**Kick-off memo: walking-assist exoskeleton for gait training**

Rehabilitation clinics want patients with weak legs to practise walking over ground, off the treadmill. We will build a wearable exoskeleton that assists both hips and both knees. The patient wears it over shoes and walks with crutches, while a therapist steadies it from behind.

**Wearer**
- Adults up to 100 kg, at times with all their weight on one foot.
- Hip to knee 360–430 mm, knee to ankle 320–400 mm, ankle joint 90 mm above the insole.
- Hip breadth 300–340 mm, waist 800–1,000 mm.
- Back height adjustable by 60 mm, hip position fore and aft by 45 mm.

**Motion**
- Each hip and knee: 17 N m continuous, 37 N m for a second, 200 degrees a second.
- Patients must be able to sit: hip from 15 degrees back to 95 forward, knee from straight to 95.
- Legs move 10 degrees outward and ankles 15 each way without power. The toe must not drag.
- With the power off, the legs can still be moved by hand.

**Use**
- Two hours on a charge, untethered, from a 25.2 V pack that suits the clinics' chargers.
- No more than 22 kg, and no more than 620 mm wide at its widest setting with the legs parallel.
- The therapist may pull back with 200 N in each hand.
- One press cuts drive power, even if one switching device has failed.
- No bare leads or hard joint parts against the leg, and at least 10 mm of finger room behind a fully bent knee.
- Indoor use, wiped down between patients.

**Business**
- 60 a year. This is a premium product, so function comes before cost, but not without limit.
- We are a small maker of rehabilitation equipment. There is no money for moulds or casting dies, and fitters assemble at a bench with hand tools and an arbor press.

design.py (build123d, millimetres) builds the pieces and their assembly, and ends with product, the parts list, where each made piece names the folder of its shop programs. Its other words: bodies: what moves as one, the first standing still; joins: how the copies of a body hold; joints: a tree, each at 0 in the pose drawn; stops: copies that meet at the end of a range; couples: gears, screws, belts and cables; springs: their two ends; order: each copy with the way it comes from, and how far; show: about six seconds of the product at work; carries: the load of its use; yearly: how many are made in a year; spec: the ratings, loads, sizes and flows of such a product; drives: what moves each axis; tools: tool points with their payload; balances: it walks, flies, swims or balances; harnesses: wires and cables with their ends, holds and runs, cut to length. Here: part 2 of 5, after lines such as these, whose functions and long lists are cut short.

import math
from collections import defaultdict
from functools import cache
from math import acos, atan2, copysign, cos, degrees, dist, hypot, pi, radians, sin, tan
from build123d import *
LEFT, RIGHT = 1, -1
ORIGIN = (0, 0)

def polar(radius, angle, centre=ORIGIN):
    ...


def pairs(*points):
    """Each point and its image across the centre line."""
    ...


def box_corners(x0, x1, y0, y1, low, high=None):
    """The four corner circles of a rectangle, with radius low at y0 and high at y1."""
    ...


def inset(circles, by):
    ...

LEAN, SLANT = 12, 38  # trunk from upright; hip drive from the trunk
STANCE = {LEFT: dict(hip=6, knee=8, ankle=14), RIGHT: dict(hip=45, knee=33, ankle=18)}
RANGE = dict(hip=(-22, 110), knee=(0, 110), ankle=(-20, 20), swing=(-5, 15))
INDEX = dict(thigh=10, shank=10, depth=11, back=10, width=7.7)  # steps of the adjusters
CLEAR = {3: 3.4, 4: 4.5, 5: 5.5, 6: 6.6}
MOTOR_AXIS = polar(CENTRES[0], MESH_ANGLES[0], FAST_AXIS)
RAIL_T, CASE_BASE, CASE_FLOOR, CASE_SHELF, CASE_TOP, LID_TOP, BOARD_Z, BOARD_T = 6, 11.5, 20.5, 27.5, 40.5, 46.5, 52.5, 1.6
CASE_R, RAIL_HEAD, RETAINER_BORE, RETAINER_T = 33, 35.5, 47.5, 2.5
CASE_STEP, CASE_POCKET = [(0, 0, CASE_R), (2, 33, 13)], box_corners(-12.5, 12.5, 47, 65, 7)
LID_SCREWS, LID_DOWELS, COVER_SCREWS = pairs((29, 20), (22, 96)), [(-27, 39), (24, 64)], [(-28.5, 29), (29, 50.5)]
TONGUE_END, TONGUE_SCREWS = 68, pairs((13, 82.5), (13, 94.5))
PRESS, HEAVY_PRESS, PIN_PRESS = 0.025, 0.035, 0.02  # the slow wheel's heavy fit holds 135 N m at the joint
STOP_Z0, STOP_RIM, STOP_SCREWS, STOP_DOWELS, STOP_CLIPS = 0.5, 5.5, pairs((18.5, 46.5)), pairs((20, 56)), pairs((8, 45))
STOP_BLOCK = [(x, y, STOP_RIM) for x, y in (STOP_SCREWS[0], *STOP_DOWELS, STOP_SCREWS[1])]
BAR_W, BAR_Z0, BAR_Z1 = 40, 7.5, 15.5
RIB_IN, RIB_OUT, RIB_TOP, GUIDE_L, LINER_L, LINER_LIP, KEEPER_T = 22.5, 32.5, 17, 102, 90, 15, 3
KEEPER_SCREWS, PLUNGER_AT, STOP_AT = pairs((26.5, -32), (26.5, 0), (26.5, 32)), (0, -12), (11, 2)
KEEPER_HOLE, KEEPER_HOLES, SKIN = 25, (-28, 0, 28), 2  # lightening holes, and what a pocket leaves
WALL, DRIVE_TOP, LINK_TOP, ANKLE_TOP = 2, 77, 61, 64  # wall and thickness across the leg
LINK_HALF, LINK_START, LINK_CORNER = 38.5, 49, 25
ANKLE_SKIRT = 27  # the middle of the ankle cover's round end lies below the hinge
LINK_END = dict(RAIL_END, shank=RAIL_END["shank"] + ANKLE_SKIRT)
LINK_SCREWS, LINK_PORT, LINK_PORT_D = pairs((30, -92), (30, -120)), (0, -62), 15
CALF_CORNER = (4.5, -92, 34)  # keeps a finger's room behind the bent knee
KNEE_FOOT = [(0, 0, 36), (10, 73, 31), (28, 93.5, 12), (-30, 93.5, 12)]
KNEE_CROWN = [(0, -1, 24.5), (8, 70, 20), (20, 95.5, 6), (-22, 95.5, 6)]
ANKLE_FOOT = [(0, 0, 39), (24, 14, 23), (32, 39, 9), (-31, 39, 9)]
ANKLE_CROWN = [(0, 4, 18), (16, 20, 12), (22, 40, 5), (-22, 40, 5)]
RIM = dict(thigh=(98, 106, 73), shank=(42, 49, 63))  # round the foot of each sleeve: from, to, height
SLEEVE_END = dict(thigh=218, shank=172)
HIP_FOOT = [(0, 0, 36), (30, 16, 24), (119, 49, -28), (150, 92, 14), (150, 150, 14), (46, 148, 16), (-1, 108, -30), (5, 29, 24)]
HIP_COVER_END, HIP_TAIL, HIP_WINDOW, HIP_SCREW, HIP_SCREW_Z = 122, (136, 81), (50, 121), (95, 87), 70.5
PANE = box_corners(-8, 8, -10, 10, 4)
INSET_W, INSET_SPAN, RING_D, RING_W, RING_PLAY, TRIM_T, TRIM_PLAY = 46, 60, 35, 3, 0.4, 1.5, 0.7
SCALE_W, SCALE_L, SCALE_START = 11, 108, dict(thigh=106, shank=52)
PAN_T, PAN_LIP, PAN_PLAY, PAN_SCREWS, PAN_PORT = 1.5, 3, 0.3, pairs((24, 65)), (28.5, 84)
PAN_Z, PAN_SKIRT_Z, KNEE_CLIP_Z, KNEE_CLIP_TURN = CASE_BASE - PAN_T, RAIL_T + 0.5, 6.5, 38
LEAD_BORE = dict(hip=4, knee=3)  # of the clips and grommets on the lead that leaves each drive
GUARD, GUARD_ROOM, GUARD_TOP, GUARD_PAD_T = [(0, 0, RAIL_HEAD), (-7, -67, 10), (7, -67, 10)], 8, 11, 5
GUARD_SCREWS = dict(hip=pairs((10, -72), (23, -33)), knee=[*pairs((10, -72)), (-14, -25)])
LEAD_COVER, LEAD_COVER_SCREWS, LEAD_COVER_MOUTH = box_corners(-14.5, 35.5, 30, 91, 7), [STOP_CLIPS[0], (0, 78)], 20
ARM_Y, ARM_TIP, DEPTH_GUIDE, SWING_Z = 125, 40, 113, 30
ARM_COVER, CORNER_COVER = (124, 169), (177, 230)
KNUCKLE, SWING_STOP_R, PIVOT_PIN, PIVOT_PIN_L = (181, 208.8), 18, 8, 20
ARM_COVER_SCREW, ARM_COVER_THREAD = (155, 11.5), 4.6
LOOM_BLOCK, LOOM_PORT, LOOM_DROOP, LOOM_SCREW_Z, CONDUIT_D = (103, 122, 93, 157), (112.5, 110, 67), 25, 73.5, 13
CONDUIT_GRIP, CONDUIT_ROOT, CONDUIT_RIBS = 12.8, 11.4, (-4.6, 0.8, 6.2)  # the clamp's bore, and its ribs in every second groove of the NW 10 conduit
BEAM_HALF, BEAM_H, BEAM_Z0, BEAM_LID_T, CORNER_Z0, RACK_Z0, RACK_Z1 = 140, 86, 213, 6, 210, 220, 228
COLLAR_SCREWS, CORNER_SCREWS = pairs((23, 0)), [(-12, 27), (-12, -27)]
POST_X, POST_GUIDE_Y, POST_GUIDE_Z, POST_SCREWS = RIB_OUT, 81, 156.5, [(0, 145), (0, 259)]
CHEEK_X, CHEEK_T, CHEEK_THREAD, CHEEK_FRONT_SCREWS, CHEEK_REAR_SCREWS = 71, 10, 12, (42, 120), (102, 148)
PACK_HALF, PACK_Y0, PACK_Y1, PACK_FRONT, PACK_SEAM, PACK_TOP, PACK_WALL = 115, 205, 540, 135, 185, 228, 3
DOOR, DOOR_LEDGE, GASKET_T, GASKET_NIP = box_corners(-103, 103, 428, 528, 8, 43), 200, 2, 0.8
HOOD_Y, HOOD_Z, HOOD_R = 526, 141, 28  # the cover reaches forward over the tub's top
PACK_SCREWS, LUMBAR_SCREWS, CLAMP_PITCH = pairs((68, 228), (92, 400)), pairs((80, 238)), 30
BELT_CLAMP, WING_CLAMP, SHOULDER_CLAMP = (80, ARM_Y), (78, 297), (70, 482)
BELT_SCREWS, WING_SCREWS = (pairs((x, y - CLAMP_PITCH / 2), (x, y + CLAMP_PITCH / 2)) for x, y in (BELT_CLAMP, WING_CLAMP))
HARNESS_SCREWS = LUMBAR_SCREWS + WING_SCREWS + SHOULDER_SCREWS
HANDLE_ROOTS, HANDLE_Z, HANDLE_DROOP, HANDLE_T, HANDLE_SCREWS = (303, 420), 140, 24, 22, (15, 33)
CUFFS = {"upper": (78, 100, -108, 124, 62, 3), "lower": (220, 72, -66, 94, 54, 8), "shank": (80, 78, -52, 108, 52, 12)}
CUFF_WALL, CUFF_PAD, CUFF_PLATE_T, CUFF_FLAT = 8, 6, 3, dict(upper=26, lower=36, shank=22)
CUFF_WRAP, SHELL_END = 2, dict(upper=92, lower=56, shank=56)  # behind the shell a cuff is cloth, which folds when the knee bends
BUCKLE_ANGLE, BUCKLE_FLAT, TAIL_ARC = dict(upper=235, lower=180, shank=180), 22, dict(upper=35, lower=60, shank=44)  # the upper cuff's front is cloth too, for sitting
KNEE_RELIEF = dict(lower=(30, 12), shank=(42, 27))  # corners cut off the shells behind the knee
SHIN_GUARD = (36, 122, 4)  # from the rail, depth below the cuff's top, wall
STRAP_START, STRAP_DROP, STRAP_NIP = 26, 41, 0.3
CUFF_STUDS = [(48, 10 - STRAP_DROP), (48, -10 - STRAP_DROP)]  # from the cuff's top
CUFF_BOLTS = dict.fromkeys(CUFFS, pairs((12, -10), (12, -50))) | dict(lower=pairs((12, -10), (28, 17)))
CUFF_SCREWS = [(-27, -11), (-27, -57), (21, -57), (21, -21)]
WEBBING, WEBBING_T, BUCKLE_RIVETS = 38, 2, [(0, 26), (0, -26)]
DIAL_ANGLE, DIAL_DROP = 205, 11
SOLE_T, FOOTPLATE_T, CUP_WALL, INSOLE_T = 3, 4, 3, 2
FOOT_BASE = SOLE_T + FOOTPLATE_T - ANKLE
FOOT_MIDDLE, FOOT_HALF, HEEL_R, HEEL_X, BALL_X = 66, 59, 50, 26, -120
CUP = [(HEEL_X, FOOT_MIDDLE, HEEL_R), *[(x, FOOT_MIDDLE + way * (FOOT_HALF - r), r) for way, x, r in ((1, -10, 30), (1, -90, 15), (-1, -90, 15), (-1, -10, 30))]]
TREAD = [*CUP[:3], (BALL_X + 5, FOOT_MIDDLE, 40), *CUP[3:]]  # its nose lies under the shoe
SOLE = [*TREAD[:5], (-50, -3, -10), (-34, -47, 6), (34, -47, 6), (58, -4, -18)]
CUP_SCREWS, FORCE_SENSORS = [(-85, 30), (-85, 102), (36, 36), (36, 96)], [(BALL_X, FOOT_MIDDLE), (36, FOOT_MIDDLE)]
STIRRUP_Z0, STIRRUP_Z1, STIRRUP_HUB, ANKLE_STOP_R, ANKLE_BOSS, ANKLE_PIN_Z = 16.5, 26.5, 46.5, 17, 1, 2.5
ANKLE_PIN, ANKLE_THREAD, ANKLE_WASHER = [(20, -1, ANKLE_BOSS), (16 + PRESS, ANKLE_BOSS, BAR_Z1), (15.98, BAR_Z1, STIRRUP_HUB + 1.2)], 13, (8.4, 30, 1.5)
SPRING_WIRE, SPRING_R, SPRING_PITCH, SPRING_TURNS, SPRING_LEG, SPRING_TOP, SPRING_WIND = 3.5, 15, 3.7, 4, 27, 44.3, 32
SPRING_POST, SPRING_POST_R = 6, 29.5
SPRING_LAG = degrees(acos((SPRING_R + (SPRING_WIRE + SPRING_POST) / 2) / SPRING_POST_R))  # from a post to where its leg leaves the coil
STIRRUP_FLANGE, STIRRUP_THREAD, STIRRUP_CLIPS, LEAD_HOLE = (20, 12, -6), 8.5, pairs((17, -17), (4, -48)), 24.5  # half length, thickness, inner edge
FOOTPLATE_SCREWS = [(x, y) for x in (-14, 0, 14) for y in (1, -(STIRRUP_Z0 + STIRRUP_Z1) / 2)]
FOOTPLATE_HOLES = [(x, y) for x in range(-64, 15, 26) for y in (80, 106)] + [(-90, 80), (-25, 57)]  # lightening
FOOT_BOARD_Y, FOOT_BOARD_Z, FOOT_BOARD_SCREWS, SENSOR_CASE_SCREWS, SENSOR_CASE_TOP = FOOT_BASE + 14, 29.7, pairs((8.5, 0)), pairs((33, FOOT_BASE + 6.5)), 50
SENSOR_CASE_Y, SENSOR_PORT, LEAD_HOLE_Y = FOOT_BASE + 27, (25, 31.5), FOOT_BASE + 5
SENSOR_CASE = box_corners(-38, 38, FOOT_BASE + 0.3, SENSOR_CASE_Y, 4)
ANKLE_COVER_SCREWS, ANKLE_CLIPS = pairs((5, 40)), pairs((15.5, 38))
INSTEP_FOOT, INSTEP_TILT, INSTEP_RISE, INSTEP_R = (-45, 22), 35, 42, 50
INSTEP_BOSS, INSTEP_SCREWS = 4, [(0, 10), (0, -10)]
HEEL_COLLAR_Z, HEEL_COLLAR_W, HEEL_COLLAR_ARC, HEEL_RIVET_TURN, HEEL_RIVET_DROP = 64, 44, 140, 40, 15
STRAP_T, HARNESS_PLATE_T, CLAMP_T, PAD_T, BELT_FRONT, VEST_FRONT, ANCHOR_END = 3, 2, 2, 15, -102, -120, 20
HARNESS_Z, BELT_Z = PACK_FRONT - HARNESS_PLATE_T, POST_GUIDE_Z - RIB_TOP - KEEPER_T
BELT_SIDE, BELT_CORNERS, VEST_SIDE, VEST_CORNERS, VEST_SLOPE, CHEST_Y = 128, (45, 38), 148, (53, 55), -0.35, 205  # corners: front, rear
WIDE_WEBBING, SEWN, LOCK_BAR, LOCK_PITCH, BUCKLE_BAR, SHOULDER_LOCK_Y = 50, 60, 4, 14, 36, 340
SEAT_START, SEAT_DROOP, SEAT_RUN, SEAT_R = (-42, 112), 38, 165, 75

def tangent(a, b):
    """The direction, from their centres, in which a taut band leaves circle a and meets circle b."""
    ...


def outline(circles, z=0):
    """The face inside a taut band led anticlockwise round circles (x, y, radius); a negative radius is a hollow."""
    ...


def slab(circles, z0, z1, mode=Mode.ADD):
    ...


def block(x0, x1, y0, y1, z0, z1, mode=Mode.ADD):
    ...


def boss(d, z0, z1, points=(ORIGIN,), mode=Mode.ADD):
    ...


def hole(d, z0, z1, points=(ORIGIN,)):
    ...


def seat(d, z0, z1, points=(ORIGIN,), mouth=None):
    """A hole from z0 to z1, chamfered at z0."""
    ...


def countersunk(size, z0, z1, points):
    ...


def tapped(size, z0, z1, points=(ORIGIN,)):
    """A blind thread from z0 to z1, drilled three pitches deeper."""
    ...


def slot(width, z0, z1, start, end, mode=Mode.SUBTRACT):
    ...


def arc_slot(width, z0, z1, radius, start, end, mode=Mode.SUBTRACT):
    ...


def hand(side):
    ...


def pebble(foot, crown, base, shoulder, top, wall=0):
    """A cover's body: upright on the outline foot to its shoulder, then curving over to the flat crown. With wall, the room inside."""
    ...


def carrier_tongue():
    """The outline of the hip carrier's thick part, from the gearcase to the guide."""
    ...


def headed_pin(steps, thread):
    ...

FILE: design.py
def make_cheek():
    """Joins the post guide to the beam; its open lower end guards the posts and the plunger, and its upper end is an eye to hang the robot by."""
    front, under, above = POST_GUIDE_Z, ARM_Y - BEAM_H / 2 - 6, ARM_Y + BEAM_H / 2 + 6
    eye = [(BEAM_Z0 + 5, above - 5, -5), (222, above + 4, 4), (218, 185, 8), (198, 185, 8), (182, 168, -8)]
    with BuildPart() as cheek:
        slab([(front + 8, 13, 8), (216, 17, 12), (224, under - 4, 4), (BEAM_Z0 + 5, under + 5, -5), *eye, (front + 20, 140, 20)], -CHEEK_T / 2, CHEEK_T / 2)
        for window in (box_corners(182, 220, 13, 30, 7), box_corners(182, 218, 38, 70, 8), box_corners(172, 196, 82, 130, 7), box_corners(195, 208, 164, 187, 6)):
            slab(window, -CHEEK_T, CHEEK_T, Mode.SUBTRACT)
        with Locations(Plane.YZ):
            tapped(5, front, front + CHEEK_THREAD, [(y, 0) for y in CHEEK_FRONT_SCREWS])
            tapped(5, BEAM_Z0, BEAM_Z0 - CHEEK_THREAD, [(y, 0) for y in CHEEK_REAR_SCREWS])
    return cheek.part


# ---------------------------------------------------------------- covers


def link_skin(y0, y1, wall=0):
    """The covers' common section between y0 and y1."""
    with BuildPart() as skin:
        with BuildSketch(Plane.XZ.offset(-y1)):
            with Locations(*pairs((LINK_HALF - 14, LINK_TOP - 18))):
                Ellipse(14 - wall, 18 - wall)
            Rectangle(2 * (LINK_HALF - 14), LINK_TOP - wall, align=(Align.CENTER, Align.MIN))
            Rectangle(2 * (LINK_HALF - wall), LINK_TOP - 18, align=(Align.CENTER, Align.MIN))
        extrude(amount=y1 - y0)
    return skin.part


def link_cover(link, side=LEFT):
    far = -LINK_END[link] - 40
    foot = box_corners(-LINK_HALF, LINK_HALF, far, -LINK_START, 20, LINK_CORNER)
    if link == "shank":
        foot[2] = CALF_CORNER
    crown = [(x, y - (10 if y > far / 2 else 0), r) for x, y, r in inset(foot, 14)]
    with BuildPart() as cover:
        add(pebble(foot, crown, 0, LINK_TOP - 18, LINK_TOP))
        add(pebble(foot, crown, 0, LINK_TOP - 18, LINK_TOP, WALL), mode=Mode.SUBTRACT)
        block(-50, 50, far - 1, -LINK_END[link], -1, LINK_TOP + 1, Mode.SUBTRACT)
        block(-50, 50, foot[2][1] + 2, 0, -1, RAIL_T + 0.3, Mode.SUBTRACT)
        for x, y in LINK_SCREWS:
            block(x * 0.85, x * 1.24, y - 4.5, y + 4.5, RAIL_T, RAIL_T + 10)
        hole(4, RAIL_T, RAIL_T + 8, LINK_SCREWS)
        hand(side)
    return cover.part


def make_thigh_cover():
    return link_cover("thigh")


def make_left_shank_cover():
    return link_cover("shank", LEFT)


def make_right_shank_cover():
    return link_cover("shank", RIGHT)


SLEEVE_GAP = WALL + 0.6
SLEEVE_TOP = LINK_TOP - SLEEVE_GAP


@cache
def sleeved_shell(link):
    """The knee's or the ankle's shell, with the sleeve that slides inside the cover above."""
    foot, crown, shoulder, top, start = (KNEE_FOOT, KNEE_CROWN, 53, DRIVE_TOP, 85) if link == "thigh" else (ANKLE_FOOT, ANKLE_CROWN, 45, ANKLE_TOP, 35)
    y0, y1, height = RIM[link]
    with BuildPart() as rim:
        with BuildSketch(Plane.XZ.offset(-y1)):
            add(outline(box_corners(-LINK_HALF - 3, LINK_HALF + 3, 0, height, 3, 24)))
        extrude(amount=y1 - y0)
        fillet(rim.edges().filter_by(Plane.XZ), 2)
    with BuildPart() as shell:
        add(pebble(foot, crown, 0, shoulder, top))
        add(link_skin(start, SLEEVE_END[link], SLEEVE_GAP))
        add(rim.part)
        add(pebble(foot, crown, 0, shoulder, top, WALL), mode=Mode.SUBTRACT)
        add(link_skin(start, SLEEVE_END[link] + 1, SLEEVE_GAP + WALL), mode=Mode.SUBTRACT)
        block(-60, 60, -60, 300, -1, CASE_BASE, Mode.SUBTRACT)
        slot(SCALE_W + TRIM_PLAY, SLEEVE_TOP - 1, SLEEVE_TOP + 1, (0, SCALE_START[link] + SCALE_W / 2), (0, SCALE_START[link] + SCALE_L - SCALE_W / 2))
    return shell.part


def bell_guard():
    with BuildPart(mode=Mode.PRIVATE) as guard:
        with Locations(MOTOR_AXIS):
            boss(48.8, BOARD_Z + 3, DRIVE_TOP - 1.6)
            hole(46, BOARD_Z, DRIVE_TOP)
            block(-30, 30, -8, 30, BOARD_Z, DRIVE_TOP, Mode.SUBTRACT)
    return guard.part


def inset_recess():
    with BuildPart(mode=Mode.PRIVATE) as recess:
        slot(INSET_W + TRIM_PLAY, DRIVE_TOP - 1, DRIVE_TOP + 1, ORIGIN, (0, INSET_SPAN), Mode.ADD)
    return recess.part


def drive_cover_fittings(flare):
    """Screw columns, the guard that keeps wires off the motor's bell, and the recess for the inset."""
    boss(7.5, LID_TOP, LID_TOP + 16, COVER_SCREWS)
    for x, y in COVER_SCREWS:
        block(x, (35 + flare * y) * (1 if x > 0 else -1), y - 2.5, y + 2.5, LID_TOP, LID_TOP + 10)
    hole(4, LID_TOP, LID_TOP + 8, COVER_SCREWS)
    add(bell_guard())
    add(inset_recess(), mode=Mode.SUBTRACT)


def knee_cover(side):
    with BuildPart() as cover:
        add(sleeved_shell("thigh"))
        hand(side)
        drive_cover_fittings(0.065)
    return cover.part


def make_left_knee_cover():
    return knee_cover(LEFT)


def make_right_knee_cover():
    return knee_cover(RIGHT)


def ankle_cover(side):
    screws = [(x, y + ANKLE_SKIRT) for x, y in ANKLE_COVER_SCREWS]
    with BuildPart() as cover:
        add(sleeved_shell("shank"))
        block(-60, 60, -60, -12, 0, 36, Mode.SUBTRACT)  # the stirrup swings here
        slot(9, BAR_Z1, SLEEVE_TOP - 1.5, *screws, Mode.ADD)
        hole(4, BAR_Z1, BAR_Z1 + 8, screws)
        hand(side)
    return cover.part


def make_left_ankle_cover():
    return ankle_cover(LEFT)


def make_right_ankle_cover():
    return ankle_cover(RIGHT)


def hip_end():
    """Cuts off what lies behind the loom block, but for a pointed tail under it."""
    with BuildSketch() as behind:
        Polygon((HIP_TAIL[0], 0), (200, 0), (200, 200), (HIP_COVER_END, 200), (HIP_COVER_END, LOOM_BLOCK[2] - 2), HIP_TAIL, align=None)
    extrude(behind.sketch, amount=80, mode=Mode.SUBTRACT)


def guide_room():
    block(DEPTH_GUIDE - GUIDE_L / 2 - PAN_PLAY, 200, ARM_Y - RIB_OUT - PAN_PLAY, ARM_Y + RIB_OUT + PAN_PLAY, 0, RIB_TOP + KEEPER_T, Mode.SUBTRACT)


def hip_cover(side):
    x0, _, y0, y1 = LOOM_BLOCK
    pane = [(HIP_WINDOW[0] + x, HIP_WINDOW[1] + y, r) for x, y, r in PANE]
    with BuildPart() as room:
        add(pebble(HIP_FOOT, inset(HIP_FOOT, 11), CASE_BASE, DRIVE_TOP - 20, DRIVE_TOP, WALL))
        block(HIP_COVER_END - WALL, 200, 0, 200, 0, 80, Mode.SUBTRACT)
    with BuildPart() as cover:
        add(pebble(HIP_FOOT, inset(HIP_FOOT, 11), CASE_BASE, DRIVE_TOP - 20, DRIVE_TOP))
        add(room.part, mode=Mode.SUBTRACT)
        hip_end()
        guide_room()
        slab(box_corners(x0 - 0.5, 140, y0 - 0.5, y1 + 0.5, 4), RIB_TOP + KEEPER_T - 0.5, 80, Mode.SUBTRACT)
        slab(inset(pane, -1), DRIVE_TOP - 10, DRIVE_TOP - 1)  # sight well over the depth arm's end
        slab(inset(pane, 1), 60, 80, Mode.SUBTRACT)
        slab(inset(pane, -TRIM_PLAY / 2), DRIVE_TOP - 1, 80, Mode.SUBTRACT)
        boss(10, BAR_Z1, DRIVE_TOP - 2, [HIP_SCREW])
        hole(CLEAR[4], BAR_Z1, 80, [HIP_SCREW])
        hole(7.6, HIP_SCREW_Z, 80, [HIP_SCREW])
        hand(side)
        with Locations(Rot(0, 0, -side * SLANT)):
            drive_cover_fittings(0.035)
    return cover.part


def make_left_hip_cover():
    return hip_cover(LEFT)


def make_right_hip_cover():
    return hip_cover(RIGHT)


def make_sight_pane():
    with BuildPart() as pane:
        slab(PANE, 0, 1)
    return pane.part


def pan_floor(foot):
    """Lies under a cover's edge, with a lip inside it that pilots the cover."""
    slab(foot, PAN_Z, CASE_BASE)
    slab(inset(foot, WALL + PAN_PLAY), CASE_BASE, CASE_BASE + PAN_LIP)
    slab(inset(foot, WALL + PAN_PLAY + PAN_T), CASE_BASE, CASE_BASE + PAN_LIP, Mode.SUBTRACT)


def pan_openings(side, kind, lip_from):
    """What the gearcase, the stop block, the screws and the grommet take out of a pan."""
    with BuildPart(mode=Mode.PRIVATE) as openings:
        block(-45, 45, -45, lip_from, CASE_BASE, CASE_BASE + PAN_LIP)
        for circles in (CASE_STEP, STOP_BLOCK):
            slab(inset(circles, -PAN_PLAY), PAN_Z, CASE_BASE)
        boss(7.2, PAN_Z, CASE_BASE, COVER_SCREWS[:1])
        slot(7.2, PAN_Z, CASE_BASE, COVER_SCREWS[1], (0, COVER_SCREWS[1][1]), Mode.ADD)
        boss(CLEAR[3], 0, CASE_BASE, PAN_SCREWS)
        boss(LEAD_BORE[kind] + 2, PAN_Z, CASE_BASE, [(side * PAN_PORT[0], PAN_PORT[1])])
    return openings.part


def hip_pan(side):
    trough = box_corners(ARM_TIP - 1, DEPTH_GUIDE, ARM_Y - BAR_W / 2 - 1, ARM_Y + BAR_W / 2 + 1, 6)  # under the depth arm's end
    with BuildPart() as pan:
        pan_floor(HIP_FOOT)
        slab(HIP_FOOT, PAN_SKIRT_Z, PAN_Z)  # a skirt stiffens its arms
        slab(inset(HIP_FOOT, WALL), PAN_SKIRT_Z, PAN_Z, Mode.SUBTRACT)
        hole(2 * RAIL_HEAD + 14, PAN_SKIRT_Z, PAN_Z)
        slab(inset(trough, -PAN_T), RAIL_T, PAN_Z)
        slab(trough, BAR_Z0 - PAN_PLAY, CASE_BASE, Mode.SUBTRACT)
        block(HIP_COVER_END - WALL - PAN_PLAY, 200, 0, 200, CASE_BASE, BAR_Z1, Mode.SUBTRACT)
        hip_end()
        guide_room()
        slab(inset(carrier_tongue(), -PAN_PLAY), 0, BAR_Z1, Mode.SUBTRACT)
        hand(side)
        with Locations(Rot(0, 0, -side * SLANT)):
            add(pan_openings(side, "hip", 90), mode=Mode.SUBTRACT)
    return pan.part


def make_left_hip_pan():
    return hip_pan(LEFT)


def make_right_hip_pan():
    return hip_pan(RIGHT)


def knee_pan(side):
    """Above the gearcase it steps up, and closes the sleeve over the thigh's guide."""
    half, step, floor = LINK_HALF - SLEEVE_GAP - WALL - PAN_PLAY, 101.5, RIB_TOP + KEEPER_T + 0.5
    with BuildPart() as pan:
        pan_floor(KNEE_FOOT)
        block(-half, half, step, step + PAN_T, CASE_BASE, floor)
        block(-half, half, step, SLEEVE_END["thigh"], floor, floor + PAN_T + PAN_LIP)
        block(PAN_T - half, half - PAN_T, step, SLEEVE_END["thigh"], floor + PAN_T, floor + PAN_T + PAN_LIP, Mode.SUBTRACT)
        slab(inset(box_corners(-BAR_W / 2, BAR_W / 2, TONGUE_END, 120, 5), -PAN_PLAY), 0, BAR_Z1 + PAN_PLAY, Mode.SUBTRACT)
        boss(8, KNEE_CLIP_Z, PAN_Z, PAN_SCREWS[:1])
        hand(side)
        add(pan_openings(side, "knee", 24), mode=Mode.SUBTRACT)
    return pan.part


def make_left_knee_pan():
    return knee_pan(LEFT)


def make_right_knee_pan():
    return knee_pan(RIGHT)


def guard(kind, mouth, side=LEFT):
    """Stands on a rail's inner face, over the lead, its clip and its port; the wall is open where the lead swings."""
    with BuildPart() as body:
        slab(GUARD, -GUARD_TOP, 0)
        slab(inset(GUARD, WALL), -GUARD_ROOM, 0, Mode.SUBTRACT)
        block(*mouth, -GUARD_ROOM, 0, Mode.SUBTRACT)
        boss(7, -GUARD_ROOM, 0, GUARD_SCREWS[kind])
        countersunk(3, -GUARD_TOP, 0, GUARD_SCREWS[kind])
        hand(side)
    return body.part


HIP_MOUTH, KNEE_MOUTH = (-40, 40, 4, 40), (5, 40, -69, 12)


def make_hip_guard():
    return guard("hip", HIP_MOUTH)


def make_left_knee_guard():
    return guard("knee", KNEE_MOUTH, LEFT)


def make_right_knee_guard():
    return guard("knee", KNEE_MOUTH, RIGHT)


def make_guard_pad():
    with BuildPart() as pad:
        slab(GUARD, -GUARD_TOP - GUARD_PAD_T, -GUARD_TOP)
    return pad.part


def lead_cover(side):
    """Covers the thigh's lead from the hip pan's grommet to the hip guard."""
    with BuildPart() as body:
        slab(LEAD_COVER, -GUARD_ROOM - WALL, PAN_Z)
        fillet(body.edges().group_by(Axis.Z)[0], 3)
        slab(inset(LEAD_COVER, WALL), -GUARD_ROOM, PAN_Z, Mode.SUBTRACT)
        block(-20, 26.5, 0, 100, 0, PAN_Z, Mode.SUBTRACT)  # stop block and carrier
        block(32, 40, 0, 100, PAN_SKIRT_Z - PAN_PLAY, PAN_Z, Mode.SUBTRACT)  # the pan's skirt
        hole(2 * RAIL_HEAD + 2, -GUARD_TOP, PAN_Z)
        block(0, LEAD_COVER_MOUTH, 0, RAIL_HEAD, -GUARD_ROOM, 0, Mode.SUBTRACT)  # the wall ends square beside the hip guard
        for screw, top in zip(LEAD_COVER_SCREWS, (STOP_Z0, 0)):
            boss(7, -GUARD_ROOM, top, [screw])
        countersunk(3, -GUARD_ROOM - WALL, STOP_Z0, LEAD_COVER_SCREWS)
        hand(side)
    return body.part


def make_left_lead_cover():
    return lead_cover(LEFT)


def make_right_lead_cover():
    return lead_cover(RIGHT)


def make_arm_cover():
    y0, y1 = (x - DEPTH_GUIDE for x in ARM_COVER)
    half = RIB_OUT + 0.1 + WALL
    foot, crown = box_corners(-half, half, y0, y1, 4), box_corners(12 - half, half - 12, y0 + 3, y1 - 3, 3)
    with BuildPart() as cover:
        add(pebble(foot, crown, RAIL_T + 0.5, 45, 59))
        add(pebble(foot, crown, RAIL_T + 0.5, 45, 59, WALL), mode=Mode.SUBTRACT)
        block(-RIB_OUT - 0.1, RIB_OUT + 0.1, y0 - 1, y1 + 1, 0, RIB_TOP + KEEPER_T, Mode.SUBTRACT)
        with Locations(Plane.YZ):
            hole(CLEAR[3], -half, half, [(ARM_COVER_SCREW[0] - DEPTH_GUIDE, ARM_COVER_SCREW[1])])
    return cover.part


def make_corner_cover():
    y0, y1 = (x - DEPTH_GUIDE for x in CORNER_COVER)
    foot, crown = box_corners(-46, 46, y0, y1, 4, 9), box_corners(-28, 28, y0 + 3, y1 - 9, 3, 5)
    with BuildPart() as cover:
        add(pebble(foot, crown, 0, 55, 73))
        add(pebble(foot, crown, 0, 55, 73, WALL), mode=Mode.SUBTRACT)
        block(-30, 30, y0 - 1, y0 + 4, -1, 45, Mode.SUBTRACT)  # the depth arm swings here
        hole(20, 40, 75, [(0, y0 + 1)])  # finger notch
        with Locations(Plane.ZX):
            hole(CLEAR[3], y1 - 4, y1, [(SWING_Z - x, y) for x, y in CORNER_SCREWS])
    return cover.part


def loom_clamp(side, keep):
    """Block and cap part on the conduit's axis, and two screws draw them shut on it."""
    z0 = RIB_TOP + KEEPER_T
    screws = [(DEPTH_GUIDE, ARM_Y + x) for x, y in KEEPER_SCREWS if y == 0]
    with BuildPart() as body:
        slab(box_corners(*LOOM_BLOCK, 4), z0, DRIVE_TOP - 1)
        fillet(body.edges().group_by(Axis.Z)[-1], 2)
        with BuildSketch(Plane.XY.offset(z0)):  # spigot in the keeper
            with Locations((DEPTH_GUIDE, ARM_Y)):
                Circle(KEEPER_HOLE / 2 - 0.25)
            add(outline(box_corners(*LOOM_BLOCK, 4)), mode=Mode.INTERSECT)
        extrude(amount=0.5 - KEEPER_T)
        slot(13, RIB_TOP, LOOM_PORT[2] - 10, (LOOM_PORT[0], ARM_Y - 13), (LOOM_PORT[0], ARM_Y + 13))
        hole(CLEAR[4], z0, DRIVE_TOP, screws)
        hole(8, LOOM_SCREW_Z, DRIVE_TOP, screws)
        with Locations(Plane(LOOM_PORT, z_dir=polar(1, -LOOM_DROOP))):
            hole(CONDUIT_ROOT, -20, 20)
            for start, end in zip((-20, *CONDUIT_RIBS), (*CONDUIT_RIBS, 20)):
                hole(CONDUIT_GRIP, start + 0.5, end - 0.5)
        split(bisect_by=Plane.XY.offset(LOOM_PORT[2]), keep=keep)
        hand(side)
    return body.part


def make_left_loom_block():
    return loom_clamp(LEFT, Keep.BOTTOM)


def make_right_loom_block():
    return loom_clamp(RIGHT, Keep.BOTTOM)


def make_left_loom_cap():
    return loom_clamp(LEFT, Keep.TOP)


def make_right_loom_cap():
    return loom_clamp(RIGHT, Keep.TOP)


def make_inset():
    with BuildPart() as plate:
        slot(INSET_W, 0, TRIM_T, ORIGIN, (0, INSET_SPAN), Mode.ADD)
        hole(RING_D + RING_PLAY, 0, TRIM_T)
    return plate.part


def make_axis_ring():
    with BuildPart() as ring:
        boss(RING_D, 0, TRIM_T)
        hole(RING_D - 2 * RING_W, 0, TRIM_T)
    return ring.part


def make_axis_cap():
    with BuildPart() as cap:
        boss(RING_D - 2 * RING_W - RING_PLAY, 0, TRIM_T)
    return cap.part


SCALE_TICKS = range(11, SCALE_L - 5, INDEX["thigh"])


def make_length_scale():
    with BuildPart() as strip:
        slot(SCALE_W, 0, 1, (0, SCALE_W / 2), (0, SCALE_L - SCALE_W / 2), Mode.ADD)
        with Locations(*[(0, y) for y in SCALE_TICKS]):
            block(-3, 3, -0.1, 0.1, 0.7, 1, Mode.SUBTRACT)
    return strip.part


# ---------------------------------------------------------------- foot; its flat pieces have Y inward and Z up from the footplate


def make_stirrup():
    half, thickness, edge = STIRRUP_FLANGE
    with BuildPart() as stirrup:
        slab([(0, 0, 25), (-31, -50, -14), (-34, SENSOR_CASE_Y - 4, 4), (-36, FOOT_BASE + 2, 2), (36, FOOT_BASE + 2, 2), (34, SENSOR_CASE_Y - 4, 4), (31, -50, -14)], STIRRUP_Z0, STIRRUP_Z1)
        block(-half, half, FOOT_BASE, FOOT_BASE + thickness, edge, STIRRUP_Z0)
        boss(24, STIRRUP_Z1, STIRRUP_HUB)
        for ends in ((STIRRUP_Z0, STIRRUP_HUB), (STIRRUP_HUB, STIRRUP_Z0)):
            seat(18, *ends, mouth=20)
        arc_slot(PIVOT_PIN + 0.2, STIRRUP_Z0, ANKLE_PIN_Z + PIVOT_PIN_L + 0.5, ANKLE_STOP_R, *[90 + a for a in RANGE["ankle"]])
        seat(SPRING_POST - PIN_PRESS, STIRRUP_Z1, STIRRUP_Z0, [(0, -SPRING_POST_R)])
        with Locations((0, FOOT_BOARD_Y)):
            boss(6.5, STIRRUP_Z1, FOOT_BOARD_Z, FOOT_BOARD_SCREWS)
            tapped(3, FOOT_BOARD_Z, FOOT_BOARD_Z - 6, FOOT_BOARD_SCREWS)
        seat(6.5, STIRRUP_Z0, STIRRUP_Z1, pairs((LEAD_HOLE, LEAD_HOLE_Y)))
        hole(3, STIRRUP_Z0, STIRRUP_Z1, STIRRUP_CLIPS + SENSOR_CASE_SCREWS)
        with Locations(Plane.ZX):
            tapped(4, FOOT_BASE, FOOT_BASE + STIRRUP_THREAD, [(-y, x) for x, y in FOOTPLATE_SCREWS])
    return stirrup.part


def make_ankle_pin():
    return headed_pin(ANKLE_PIN, ANKLE_THREAD)


def make_ankle_pad():
    """Covers the ankle pin's head on the wearer's side."""
    head = ANKLE_PIN[0][1]
    with BuildPart() as pad:
        boss(28, head - GUARD_PAD_T, head)
    return pad.part


def spring_sweep(side):
    """Degrees of coil in the toe spring as it sits."""
    return 360 * SPRING_TURNS + 180 - 2 * SPRING_LAG - STANCE[side]["ankle"]


def spring_legs(side):
    """Root and tip of the leg on the shank's post, and of the leg on the stirrup's."""
    first, sweep = 90 + SPRING_LAG, spring_sweep(side)
    legs = [(first, -90, SPRING_TOP), (first + sweep, 90, SPRING_TOP - SPRING_PITCH * sweep / 360)]
    return [[Vector(side * x, y, z) for x, y in (root, polar(SPRING_LEG, a + turn, root))] for a, turn, z in legs for root in [polar(SPRING_R, a)]]


def toe_spring(side):
    """It is wound tighter as the toe drops."""
    (start, shank_tip), (end, foot_tip) = spring_legs(side)
    coil = Edge.make_helix(SPRING_PITCH, start.Z - end.Z, SPRING_R, (0, 0, end.Z), lefthand=side == LEFT)
    coil = coil.rotate(Axis.Z, degrees(atan2(end.Y, end.X) - atan2((coil @ 0).Y, (coil @ 0).X)))
    with BuildPart() as spring:
        sweep(Face(Wire.make_circle(SPRING_WIRE / 2, Plane(end, z_dir=coil % 0))), coil, is_frenet=True)
        for face, leg in zip(spring.faces().filter_by(GeomType.PLANE).sort_by(Axis.Z), (foot_tip - end, shank_tip - start)):
            extrude(face, amount=SPRING_LEG, dir=leg)
    return spring.part


def make_left_toe_spring():
    return toe_spring(LEFT)


def make_right_toe_spring():
    return toe_spring(RIGHT)


def sensor_case(side):
    """Its edge squeezes the gasket until its two feet meet the stirrup."""
    edge, (x, z) = STIRRUP_Z1 + GASKET_T - GASKET_NIP, SENSOR_PORT
    with BuildPart() as case:
        slab(SENSOR_CASE, edge, SENSOR_CASE_TOP)
        chamfer(case.edges().group_by(Axis.Z)[-1], 2)
        slab(inset(SENSOR_CASE, PAN_T), edge, SENSOR_CASE_TOP - 2.5, Mode.SUBTRACT)
        boss(8, edge, SENSOR_CASE_TOP - 2, SENSOR_CASE_SCREWS)
        boss(5.8, STIRRUP_Z1, edge, SENSOR_CASE_SCREWS)
        hole(CLEAR[3], STIRRUP_Z1, SENSOR_CASE_TOP, SENSOR_CASE_SCREWS)
        with BuildSketch(Plane.XZ.offset(-SENSOR_CASE_Y)):  # slides over the lead's grommet
            SlotCenterPoint((x, STIRRUP_Z1), (x, z), LEAD_BORE["knee"] + 2)
        extrude(amount=PAN_T, mode=Mode.SUBTRACT)
        hand(side)
    return case.part


def make_left_sensor_case():
    return sensor_case(LEFT)


def make_right_sensor_case():
    return sensor_case(RIGHT)


def make_sensor_gasket():
    """It also closes the stirrup's lead holes, round the force sensors' wires."""
    with BuildPart() as gasket:
        slab(SENSOR_CASE, -GASKET_T / 2, GASKET_T / 2)
        hole(6, -GASKET_T, GASKET_T, SENSOR_CASE_SCREWS)
        hole(7, -GASKET_T, GASKET_T, [(x, FOOT_BOARD_Y + y) for x, y in FOOT_BOARD_SCREWS])
        hole(2.2, -GASKET_T, GASKET_T, [(-LEAD_HOLE, LEAD_HOLE_Y)])
    return gasket.part


def footplate(side):
    with BuildPart() as plate:
        slab(SOLE, -FOOTPLATE_T, 0)
        countersunk(4, -FOOTPLATE_T, 0, FOOTPLATE_SCREWS)
        hole(4, -FOOTPLATE_T, 0, CUP_SCREWS)
        hole(22, -FOOTPLATE_T, 0, FOOTPLATE_HOLES)
        hand(side)
    return plate.part


def make_left_footplate():
    return footplate(LEFT)


def make_right_footplate():
    return footplate(RIGHT)


def make_sole():
    with BuildPart() as sole:
        slab(SOLE, -SOLE_T / 2, SOLE_T / 2)
        hole(9.5, -SOLE_T, SOLE_T, FOOTPLATE_SCREWS)
        hole(6, -SOLE_T, SOLE_T, CUP_SCREWS)
    return sole.part


def make_insole():
    with BuildPart() as insole:
        slab(inset(TREAD, CUP_WALL + 1), -INSOLE_T / 2, INSOLE_T / 2)
        hole(9.5, -INSOLE_T, INSOLE_T, CUP_SCREWS)
    return insole.part


def instep_place(side):
    """Where the instep strap starts on the heel cup's inner wall."""
    up = (-side * sin(radians(INSTEP_TILT)), 0, cos(radians(INSTEP_TILT)))
    return Plane((side * INSTEP_FOOT[0], FOOT_MIDDLE + FOOT_HALF + INSTEP_BOSS + WEBBING_T / 2, INSTEP_FOOT[1]), x_dir=up, z_dir=Vector(up).cross(Vector(0, -1, 0))).location


def collar_place(side):
    """Where the collar starts on the heel cup's back."""
    return Pos(side * HEEL_X, FOOT_MIDDLE, HEEL_COLLAR_Z) * Rot(0, 0, 90 * side - HEEL_COLLAR_ARC / 2) * Pos(0, -HEEL_R - WEBBING_T / 2)

def collar_rivets(side):
    band = BANDS["Heel collar"]
    return [collar_place(side) * along(band, s) * Location((0, -WEBBING_T / 2, z), (90, 0, 0)) for s, z, _ in band["holes"]]


LEAD_JUNCTION = (-LEAD_HOLE, 30)
INSTEP_ANCHOR = Location((ANCHOR_END, WEBBING_T / 2, 0), (90, 0, 0))  # under the strap's clamp, Z outward


def heel_cup(side):
    with BuildPart() as cup:
        slab(CUP, 0, 110)
        slab(inset(CUP, CUP_WALL), CUP_WALL, 110, Mode.SUBTRACT)
        with BuildSketch(Plane.XZ) as cut:
            Polygon((-130, CUP_WALL), (-89, CUP_WALL), (-83, 32), (-35, 74), (8, 76), (42, 88), (100, 90), (100, 120), (-130, 120), align=None)
            fillet([v for v in cut.vertices() if 20 < v.Y < 89], 20)
            with Locations((HEEL_X + 45, 28)):
                RectangleRounded(70, 18, 8)  # heel window
        extrude(amount=-130, mode=Mode.SUBTRACT)
        slab(TREAD, 0, CUP_WALL)
        hole(26, 0, CUP_WALL, FORCE_SENSORS)
        for start in (*FORCE_SENSORS, (-LEAD_HOLE, 0)):
            slot(6, 0, 2.1, start, LEAD_JUNCTION)  # lead channels
        countersunk(4, CUP_WALL, 0, CUP_SCREWS)
        with Locations(*[instep_place(LEFT) * at for at in strap_rivets("Instep strap")], *collar_rivets(LEFT)):
            hole(3.2, -8, 0)
        anchor = instep_place(LEFT) * INSTEP_ANCHOR
        extrude(anchor * outline(box_corners(-ANCHOR_END, 8, -20, 20, 3)), amount=-INSTEP_BOSS - 1, dir=Plane(anchor).z_dir)
        with Locations(anchor):
            hole(5, -INSTEP_BOSS - CUP_WALL, 0, INSTEP_SCREWS)
        hand(side)
    return cup.part


def make_left_heel_cup():
    return heel_cup(LEFT)


def make_right_heel_cup():
    return heel_cup(RIGHT)


def make_instep_clamp():
    """Grips the instep strap across its whole width."""
    with BuildPart() as bar:
        slab(box_corners(-8, 8, -20, 20, 3), 0, CLAMP_T)
        hole(CLEAR[4], 0, CLAMP_T, INSTEP_SCREWS)
    return bar.part


# ---------------------------------------------------------------- straps and pads: straights and (inner radius, angle) from the origin along X


def taut(t, width, *circles, tail=(), **more):
    """A band drawn tight from a point, round circles (x, y, inner radius; negative: clockwise), to a point; then its tail."""
    middle = [(x, y, r[0] + copysign(t / 2, r[0]) if r else 0) for x, y, *r in circles]
    normals, path = [tangent(a, b) for a, b in zip(middle, middle[1:])], []
    for k, (a, b) in enumerate(zip(middle, middle[1:])):
        if k:
            path.append((abs(circles[k][2]), round((normals[k] - normals[k - 1]) % 360 - (360 if a[2] < 0 else 0), 4)))
        path.append(dist(polar(a[2], normals[k], a), polar(b[2], normals[k], b)))
    return dict(t=t, width=width, path=[*path, *tail], buckle=len(path), start=Location(circles[0], normals[0] + 90), **more)


def buckle_flat(cuff):
    """The shell's flat under the buckle: X toward the shell's end and Y outward, and its length."""
    _, _, front, _, radius, off = CUFFS[cuff]
    angle = BUCKLE_ANGLE[cuff]
    return Location(polar(radius, angle, (front + radius, off + radius)), angle - 90), CUFF_FLAT[cuff] if angle == 180 else BUCKLE_FLAT + 2


def strap_bed(cuff):
    """The circles that lead a strap from under the cuff plate on to the wrap."""
    _, _, _, rear, radius, off = CUFFS[cuff]
    x, r = (rear - radius, 47) if cuff == "upper" else (SHELL_END[cuff] - 4, 4)
    return [(x, CUFF_PLATE_T + WEBBING_T + r, r), (rear - radius, off + radius, radius - CUFF_WALL)]


def cuff_strap(cuff):
    """Clamped by the cuff's two studs, led round the limb and through the buckle; the tail is folded back."""
    _, _, front, rear, radius, off = CUFFS[cuff]
    flat, length = buckle_flat(cuff)
    on_flat = lambda x, y: tuple((flat * Pos(x, y)).position)[:2]
    edge, inner = (*on_flat(length, -3), 3), off + radius + CUFF_FLAT[cuff]
    across = [(rear - CUFF_WALL - radius, inner, radius), (edge[0] - edge[2] + radius, inner, radius)] + [edge] * (cuff == "upper")
    return taut(
        WEBBING_T, WEBBING, (STRAP_START, CUFF_PLATE_T + WEBBING_T / 2), *strap_bed(cuff), *across, on_flat(0, WEBBING_T / 2),
        tail=[(radius, TAIL_ARC[cuff]), (WEBBING_T, -180), (radius + 3 * WEBBING_T, 4 - TAIL_ARC[cuff])],
        holes=[(x - STRAP_START, z + STRAP_DROP, CLEAR[4]) for x, z in CUFF_STUDS],
    )


def cuff_layer(cuff, under, t):
    _, height, front, rear, radius, _ = CUFFS[cuff]
    bend, flat = (radius - under - t, 90), CUFF_FLAT[cuff]
    over_rail = flat + (bend[0] + t / 2) * pi / 2 - front - radius
    key_holes = sorted({(over_rail + x, side * (height / 2 + y), 7) for x, y in CUFF_BOLTS[cuff] if y < 0 for side in (LEFT, RIGHT)})
    return dict(t=t, width=height, path=[flat, bend, rear - front - 2 * radius, bend, flat], holes=key_holes)


WING_START = WING_CLAMP[0] - ANCHOR_END, WING_CLAMP[1] - VEST_SLOPE * ANCHOR_END


def wing(side):
    front, rear = VEST_CORNERS
    path = [VEST_SIDE - rear - WING_START[0], (rear - STRAP_T, -90 * side), HARNESS_Z - VEST_FRONT - front - rear, (front - STRAP_T, -90 * side), 48]
    return dict(t=STRAP_T, width=85, slope=VEST_SLOPE, path=path, holes=[(ANCHOR_END, y - WING_START[1], CLEAR[5]) for _, y in WING_SCREWS[::2]])


LOCK_OFF, LIE = WEBBING_T + LOCK_BAR / 2, 0.8  # a lock's bar from what its strap lies on; a tail from its strap
NIP_BACK, NIP_RISE = 8, WEBBING_T + LIE  # the bar against which a pulled strap nips its own tail


def closing_webbing(front, side, corner):
    """Sewn to the side of the belt or vest, led round the buckle's bar and back: it takes in 110 or lets out 125."""
    centre, outer = (front + corner, side - corner), corner + WEBBING_T + LIE
    bars = (front - LOCK_OFF, BUCKLE_BAR, -LOCK_BAR / 2), (front - LOCK_OFF - NIP_RISE, BUCKLE_BAR + NIP_BACK, LOCK_BAR / 2)
    return taut(WEBBING_T, WIDE_WEBBING, (centre[0] + SEWN, side + WEBBING_T / 2), (*centre, corner), *bars, (*centre, -outer), (centre[0] + 25, centre[1] + outer + WEBBING_T / 2))


def waist_belt():
    front, rear = BELT_CORNERS
    ends = [(BELT_FRONT + front, way * (BELT_SIDE - STRAP_T / 2)) for way in (-1, 1)]
    middle = BELT_Z - rear - ends[0][0] + (rear - STRAP_T / 2) * pi / 2 + BELT_SIDE - rear
    return taut(STRAP_T, 66, ends[0], *[(BELT_Z - rear, way * (BELT_SIDE - rear), rear - STRAP_T) for way in (-1, 1)], ends[1], holes=[(middle + x, y - ARM_Y, CLEAR[5]) for x, y in BELT_SCREWS])


SHOULDER_LOCK = SHOULDER_LOCK_Y, LOCK_BAR / 2 - VEST_FRONT - STRAP_T  # up and forward
SEAT_LOCK = SEAT_RUN + SEAT_R + LOCK_OFF, 0


def shoulder_strap():
    """Its front end is sewn in a loop round the ladder lock."""
    (up, forward), ends = SHOULDER_LOCK, [(ANCHOR_END, way * CLAMP_PITCH / 2, CLEAR[5]) for way in (1, -1)]
    chest = forward - LOCK_BAR / 2
    return taut(
        STRAP_T, WIDE_WEBBING, (SHOULDER_CLAMP[1] - ANCHOR_END, STRAP_T / 2 - HARNESS_Z), (505, STRAP_T + 15 - HARNESS_Z, 15), (390, chest - STRAP_T - 110, 110),
        (up + LOCK_PITCH / 2, chest + STRAP_T, -STRAP_T), (up + 45, chest + LIE + STRAP_T / 2), holes=ends,
    )


def shoulder_webbing():
    """From the vest up through the ladder lock at the origin."""
    bar, level = -LOCK_PITCH / 2, WEBBING_T / 2 - LOCK_OFF
    return taut(WEBBING_T, WIDE_WEBBING, (bar - 180, level), (bar, 0, LOCK_BAR / 2), (bar - NIP_BACK, NIP_RISE, -LOCK_BAR / 2), (bar - 95, level + NIP_RISE))


def seat_strap():
    """One half, from the belt's side through the ladder lock behind the seat."""
    centre, outer = (SEAT_RUN, STRAP_T + WEBBING_T + SEAT_R - BELT_SIDE), SEAT_R + WEBBING_T + LIE
    bars = (SEAT_LOCK[0], -LOCK_PITCH / 2, -LOCK_BAR / 2), (SEAT_LOCK[0] + NIP_RISE, -LOCK_PITCH / 2 - NIP_BACK, LOCK_BAR / 2)
    return taut(WEBBING_T, WEBBING, (0, STRAP_T + WEBBING_T / 2 - BELT_SIDE), (*centre, SEAT_R), *bars, (*centre, -outer), polar(outer + WEBBING_T, -45, centre))


INSTEP_TOP, HEEL_ARC = 2 * (FOOT_HALF - INSTEP_R) + INSTEP_BOSS, radians(HEEL_R + WEBBING_T / 2)
BANDS = {
    **{f"{cuff.capitalize()} cuff strap": cuff_strap(cuff) for cuff in CUFFS},
    **{f"{cuff.capitalize()} cuff wrap": cuff_layer(cuff, CUFF_WALL, CUFF_WRAP) for cuff in CUFFS},
    **{f"{cuff.capitalize()} cuff pad": cuff_layer(cuff, CUFF_WALL + CUFF_WRAP, CUFF_PAD) for cuff in CUFFS},
    "Instep strap": dict(t=WEBBING_T, width=WEBBING, path=[INSTEP_RISE, (INSTEP_R, 90), INSTEP_TOP, (INSTEP_R, 90), INSTEP_RISE - 6, (6.5, -180), 70], buckle=5, holes=[(ANCHOR_END, z, CLEAR[4]) for _, z in INSTEP_SCREWS]),
    "Heel collar": dict(t=WEBBING_T, width=HEEL_COLLAR_W, path=[(HEEL_R, HEEL_COLLAR_ARC)], holes=[(HEEL_ARC * (HEEL_COLLAR_ARC / 2 + way * HEEL_RIVET_TURN), -HEEL_RIVET_DROP, 3.2) for way in (1, -1)]),
    "Instep pad": dict(t=CUFF_PAD, width=76, path=[(INSTEP_R - CUFF_PAD, 90), INSTEP_TOP, (INSTEP_R - CUFF_PAD, 90)]),
    "Shoulder strap": shoulder_strap(),
    "Shoulder webbing": shoulder_webbing(),
    "Waist belt": waist_belt(),
    "Belt webbing": closing_webbing(BELT_FRONT, BELT_SIDE, BELT_CORNERS[0]),  # waists of 690 to 1150
    "Chest webbing": closing_webbing(VEST_FRONT, VEST_SIDE, VEST_CORNERS[0]),
    "Seat strap": seat_strap(),
    "Left trunk band": wing(LEFT),
    "Right trunk band": wing(RIGHT),
}


def lengths(band):
    return [(step[0] + band["t"] / 2) * radians(abs(step[1])) if isinstance(step, tuple) else step for step in band["path"]]


def along(band, distance):
    """The place on a band's middle surface, X along it and Y to its left."""
    at = Location()
    for step, length in zip(band["path"], lengths(band)):
        run = max(0, min(distance, length))
        if isinstance(step, tuple):
            radius = length / radians(step[1])
            at *= Pos(0, radius) * Rot(0, 0, step[1] * run / length) * Pos(0, -radius)
        else:
            at *= Pos(run, 0)
        distance -= length
    return at


def buckle_place(name):
    """On the shell under the last straight before a strap's tail, Z outward."""
    band = BANDS[name]
    return along(band, sum(lengths(band)[: band["buckle"]]) - BUCKLE_FLAT / 2) * Location((0, WEBBING_T / 2, 0), (90, 0, 0))


def strap_rivets(name):
    return [buckle_place(name) * Pos(x, y, WEBBING_T) for x, y in BUCKLE_RIVETS]


def band_solid(name):
    band, start = BANDS[name], 0
    section = lambda s: along(band, s) * Pos(0, 0, band.get("slope", 0) * s) * Face.make_rect(band["t"], band["width"], Plane.YZ)
    with BuildPart() as strap:
        for step, length in zip(band["path"], lengths(band)):
            if not isinstance(step, tuple):
                run = section(start + length).center() - section(start).center()
                extrude(section(start), amount=run.length, dir=run)
            elif "slope" in band:
                loft([section(start + length * k / 8) for k in range(9)])
            else:
                revolve(section(start), Axis((along(band, start) * Pos(0, length / radians(step[1]))).position, (0, 0, 1)), step[1])
            start += length
        for s, z, d in band.get("holes", []):
            with Locations(along(band, s) * Location((0, 0, z), (90, 0, 0))):
                hole(d, -band["t"], band["t"])
    return strap.part


def make_upper_cuff_strap():
    return band_solid("Upper cuff strap")


def make_lower_cuff_strap():
    return band_solid("Lower cuff strap")


def make_shank_cuff_strap():
    return band_solid("Shank cuff strap")


def make_upper_cuff_wrap():
    return band_solid("Upper cuff wrap")


def make_lower_cuff_wrap():
    return band_solid("Lower cuff wrap")


def make_shank_cuff_wrap():
    return band_solid("Shank cuff wrap")


def make_upper_cuff_pad():
    return band_solid("Upper cuff pad")


def make_lower_cuff_pad():
    return band_solid("Lower cuff pad")


def make_shank_cuff_pad():
    return band_solid("Shank cuff pad")


def make_instep_strap():
    return band_solid("Instep strap")


def make_heel_collar():
    return band_solid("Heel collar")


def make_instep_pad():
    return band_solid("Instep pad")


def make_shoulder_strap():
    return band_solid("Shoulder strap")


def make_shoulder_webbing():
    return band_solid("Shoulder webbing")


def make_belt_webbing():
    return band_solid("Belt webbing")


def make_chest_webbing():
    return band_solid("Chest webbing")


def make_waist_belt():
    return band_solid("Waist belt")


def make_seat_strap():
    return band_solid("Seat strap")


def make_left_trunk_band():
    return band_solid("Left trunk band")


def make_right_trunk_band():
    return band_solid("Right trunk band")


def cuff_strap_place(cuff, side=LEFT):
    return Pos(0, 0, CUFFS[cuff][1] / 2 - STRAP_DROP) * over(side) * BANDS[f"{cuff.capitalize()} cuff strap"]["start"]


def dial_place():
    _, height, front, _, radius, off = CUFFS["shank"]
    return Plane((*polar(radius + 4, DIAL_ANGLE, (front + radius, off + radius)), height / 2 - DIAL_DROP), z_dir=polar(1, DIAL_ANGLE)).location


def shin_guard(ring, top, end):
    start, depth, wall = SHIN_GUARD
    with BuildPart(mode=Mode.PRIVATE) as guard:
        with BuildSketch(Plane.YZ):
            add(outline(box_corners(start, end, top - depth, top - 50, 16, 6)))
        extrude(amount=-100)
        slab(ring, top - depth, top, Mode.INTERSECT)
        slab(inset(ring, wall), top - depth, top, Mode.SUBTRACT)
    return guard.part


def cuff_shell(cuff, side):
    """Open toward the other leg; Y runs inward from the rail and Z up from the cuff's middle."""
    _, height, front, rear, radius, off = CUFFS[cuff]
    ring, top, end = box_corners(front, rear, off, 300, radius), height / 2, SHELL_END[cuff]
    flat, length = buckle_flat(cuff)
    bed = CUFF_PLATE_T + WEBBING_T - STRAP_NIP
    with BuildPart() as shell:
        slab(ring, -top, top)
        slab(box_corners(-34, 56, CUFF_PLATE_T, off + 25, 3), top - 64, top)
        with Locations(flat):
            block(0, length, -CUFF_WALL, 0, -top, top)
        slab(inset(ring, CUFF_WALL), -top, top, Mode.SUBTRACT)
        block(end, rear + 1, 0, 301, -top, top, Mode.SUBTRACT)
        block(front - 1, rear + 1, (flat * Pos(length, 0)).position.Y + 2, 301, -top, top, Mode.SUBTRACT)
        with BuildSketch(Plane(flat * Plane.XZ.location)):
            with Locations((0, -height)):
                Rectangle(200, 2 * height, align=Align.MIN)
            RectangleRounded(2 * length, height, 6, mode=Mode.SUBTRACT)
        extrude(amount=radius, both=True, mode=Mode.SUBTRACT)
        with BuildSketch(Plane.XY.offset(top - STRAP_DROP)):  # the strap's bed
            with Locations((STRAP_START - 0.5, 0)):
                Rectangle(100, 40, align=Align.MIN)
            add(outline([(0, bed + 1, 1), *inset(strap_bed(cuff), -STRAP_NIP)]), mode=Mode.SUBTRACT)
        extrude(amount=WEBBING / 2 + 0.5, both=True, mode=Mode.SUBTRACT)
        if cuff in KNEE_RELIEF:
            (back, drop), way = KNEE_RELIEF[cuff], 1 if cuff == "shank" else -1
            with BuildSketch(Plane.XZ):
                Polygon((end - back, way * top), (end, way * (top - drop)), (end, way * top), align=None)
            extrude(amount=60, both=True, mode=Mode.SUBTRACT)
        if cuff == "shank":
            add(shin_guard(ring, top, off + radius + length))
            with Locations(dial_place()):
                boss(14, -6, 0)
                hole(8, -6, 0)
        with Locations(Plane.ZX):
            studs, screws, bolts = ([(top + z, x) for x, z in points] for points in (CUFF_STUDS, CUFF_SCREWS, CUFF_BOLTS[cuff]))
            hole(5, bed, bed + 7, studs)
            hole(5, CUFF_PLATE_T, CUFF_PLATE_T + 7, screws)
            hole(10.5, CUFF_PLATE_T, 40, bolts)
        with Locations(*[cuff_strap_place(cuff) * at for at in strap_rivets(f"{cuff.capitalize()} cuff strap")]):
            hole(3.2, -CUFF_WALL, 0)
            hole(6.5, -2 * CUFF_WALL, -CUFF_WALL)
        hand(side)
    return shell.part


def make_left_upper_cuff():
    return cuff_shell("upper", LEFT)


def make_right_upper_cuff():
    return cuff_shell("upper", RIGHT)


def make_left_lower_cuff():
    return cuff_shell("lower", LEFT)


def make_right_lower_cuff():
    return cuff_shell("lower", RIGHT)


def make_left_shank_cuff():
    return cuff_shell("shank", LEFT)


def make_right_shank_cuff():
    return cuff_shell("shank", RIGHT)


def cuff_plate(cuff, side):
    """The lower cuff hangs beyond the rail's end: its plate has two ears that reach up beside the plunger."""
    ears = [(28, 17, 7), (14, 8, -7), (-14, 8, -7), (-28, 17, 7)] if cuff == "lower" else [(13, -10, 8), (-26, -10, 8)]
    with BuildPart() as plate:
        slab([(-27, -57, 7), (49, -57, 7), (49, -31, 7), *ears], -CUFF_PLATE_T, 0)
        slot(16, -CUFF_PLATE_T, 0, (-14, -30), (4, -30))
        hole(CLEAR[5], -CUFF_PLATE_T, 0, CUFF_BOLTS[cuff])
        hole(CLEAR[4], -CUFF_PLATE_T, 0, CUFF_STUDS)
        countersunk(4, 0, -CUFF_PLATE_T, CUFF_SCREWS)
        hand(side)
    return plate.part


def make_left_cuff_plate():
    return cuff_plate("upper", LEFT)


def make_right_cuff_plate():
    return cuff_plate("upper", RIGHT)


def make_left_lower_cuff_plate():
    return cuff_plate("lower", LEFT)


def make_right_lower_cuff_plate():
    return cuff_plate("lower", RIGHT)


def make_harness_plate():
    with BuildPart() as plate:
        slab(box_corners(-96, 96, 172, 503, 20), HARNESS_Z, PACK_FRONT)
        hole(CLEAR[5], HARNESS_Z, PACK_FRONT, HARNESS_SCREWS)
        hole(14, HARNESS_Z, PACK_FRONT, post_screws())
        hole(10, HARNESS_Z, PACK_FRONT, PACK_SCREWS)
        for window in (box_corners(-76, 76, 186, 208, 10), box_corners(-55, 55, 242, 322, 12), box_corners(-57, 57, 358, 410, 12), box_corners(-40, 40, 422, 490, 12)):
            slab(window, HARNESS_Z, PACK_FRONT, Mode.SUBTRACT)
    return plate.part


def belt_plate_screws():
    return [(way * POST_X + x, POST_GUIDE_Y + y) for way in (1, -1) for x, y in KEEPER_SCREWS]


def make_belt_plate():
    """Keeps both back posts in their guides, and carries the waist belt on the pelvis."""
    half, foot = POST_X + RIB_OUT, POST_GUIDE_Y - LINER_L / 2
    belt = box_corners(-90, 90, ARM_Y - 30, ARM_Y + 33, 6)
    with BuildPart() as plate:
        slab([(3 - half, foot + 3, 3), (half - 3, foot + 3, 3), (half + 8, ARM_Y - 38, -8), *belt[1:], belt[0], (-half - 8, ARM_Y - 38, -8)], BELT_Z, BELT_Z + KEEPER_T)
        countersunk(4, BELT_Z, BELT_Z + KEEPER_T, belt_plate_screws())
        hole(CLEAR[5], BELT_Z, BELT_Z + KEEPER_T, BELT_SCREWS)
        hole(KEEPER_HOLE, BELT_Z, BELT_Z + KEEPER_T, pairs(*[(POST_X, POST_GUIDE_Y + y) for y in KEEPER_HOLES]))
        hole(11, BELT_Z, BELT_Z + KEEPER_T, pairs((CHEEK_X, CHEEK_FRONT_SCREWS[1])))
    return plate.part


def make_clamp_bar():
    """Grips a shoulder strap across its whole width, and the belt or a trunk band across most of it."""
    with BuildPart() as bar:
        slab(box_corners(-28, 28, -8, 8, 4), 0, CLAMP_T)
        hole(CLEAR[5], 0, CLAMP_T, pairs((CLAMP_PITCH / 2, 0)))
    return bar.part


def make_back_pad():
    with BuildPart() as pad:
        slab([(-38, 190, 20), (38, 190, 20), (88, 345, -30), (62, 405, 22), (62, 438, 22), (-62, 438, 22), (-62, 405, 22), (-88, 345, -30)], 0, PAD_T)
        hole(14, 0, PAD_T, post_screws())
    return pad.part


def make_lumbar_pad():
    with BuildPart() as pad:
        slab(box_corners(-70, 70, -33, 33, 15), 0, PAD_T)
    return pad.part


# ---------------------------------------------------------------- backpack


def handle_screws():
    """Height and depth of the handle's screws in the pack's side."""
    return [(y - s * sin(radians(HANDLE_DROOP)), HANDLE_Z + s * cos(radians(HANDLE_DROOP))) for y in HANDLE_ROOTS for s in HANDLE_SCREWS]


def post_screws():
    return pairs(*[(POST_X, POST_GUIDE_Y + y) for _, y in POST_SCREWS])


def board_screws(board):
    _, _, width, height = board
    return pairs((width / 2 - 4.5, height / 2 - 4.5), (width / 2 - 4.5, 4.5 - height / 2))


def hood_zone(gap=0):
    with BuildPart(mode=Mode.PRIVATE) as zone:
        with BuildSketch(Plane.YZ):
            with Locations((HOOD_Y - HOOD_R, HOOD_Z - gap)):
                Rectangle(2 * HOOD_R, PACK_SEAM - HOOD_Z + gap, align=Align.MIN)
            add(outline(inset(box_corners(400, HOOD_Y, 100, PACK_SEAM + 1, HOOD_R), gap)), mode=Mode.SUBTRACT)
        extrude(amount=PACK_HALF + 1, both=True)
    return zone.part
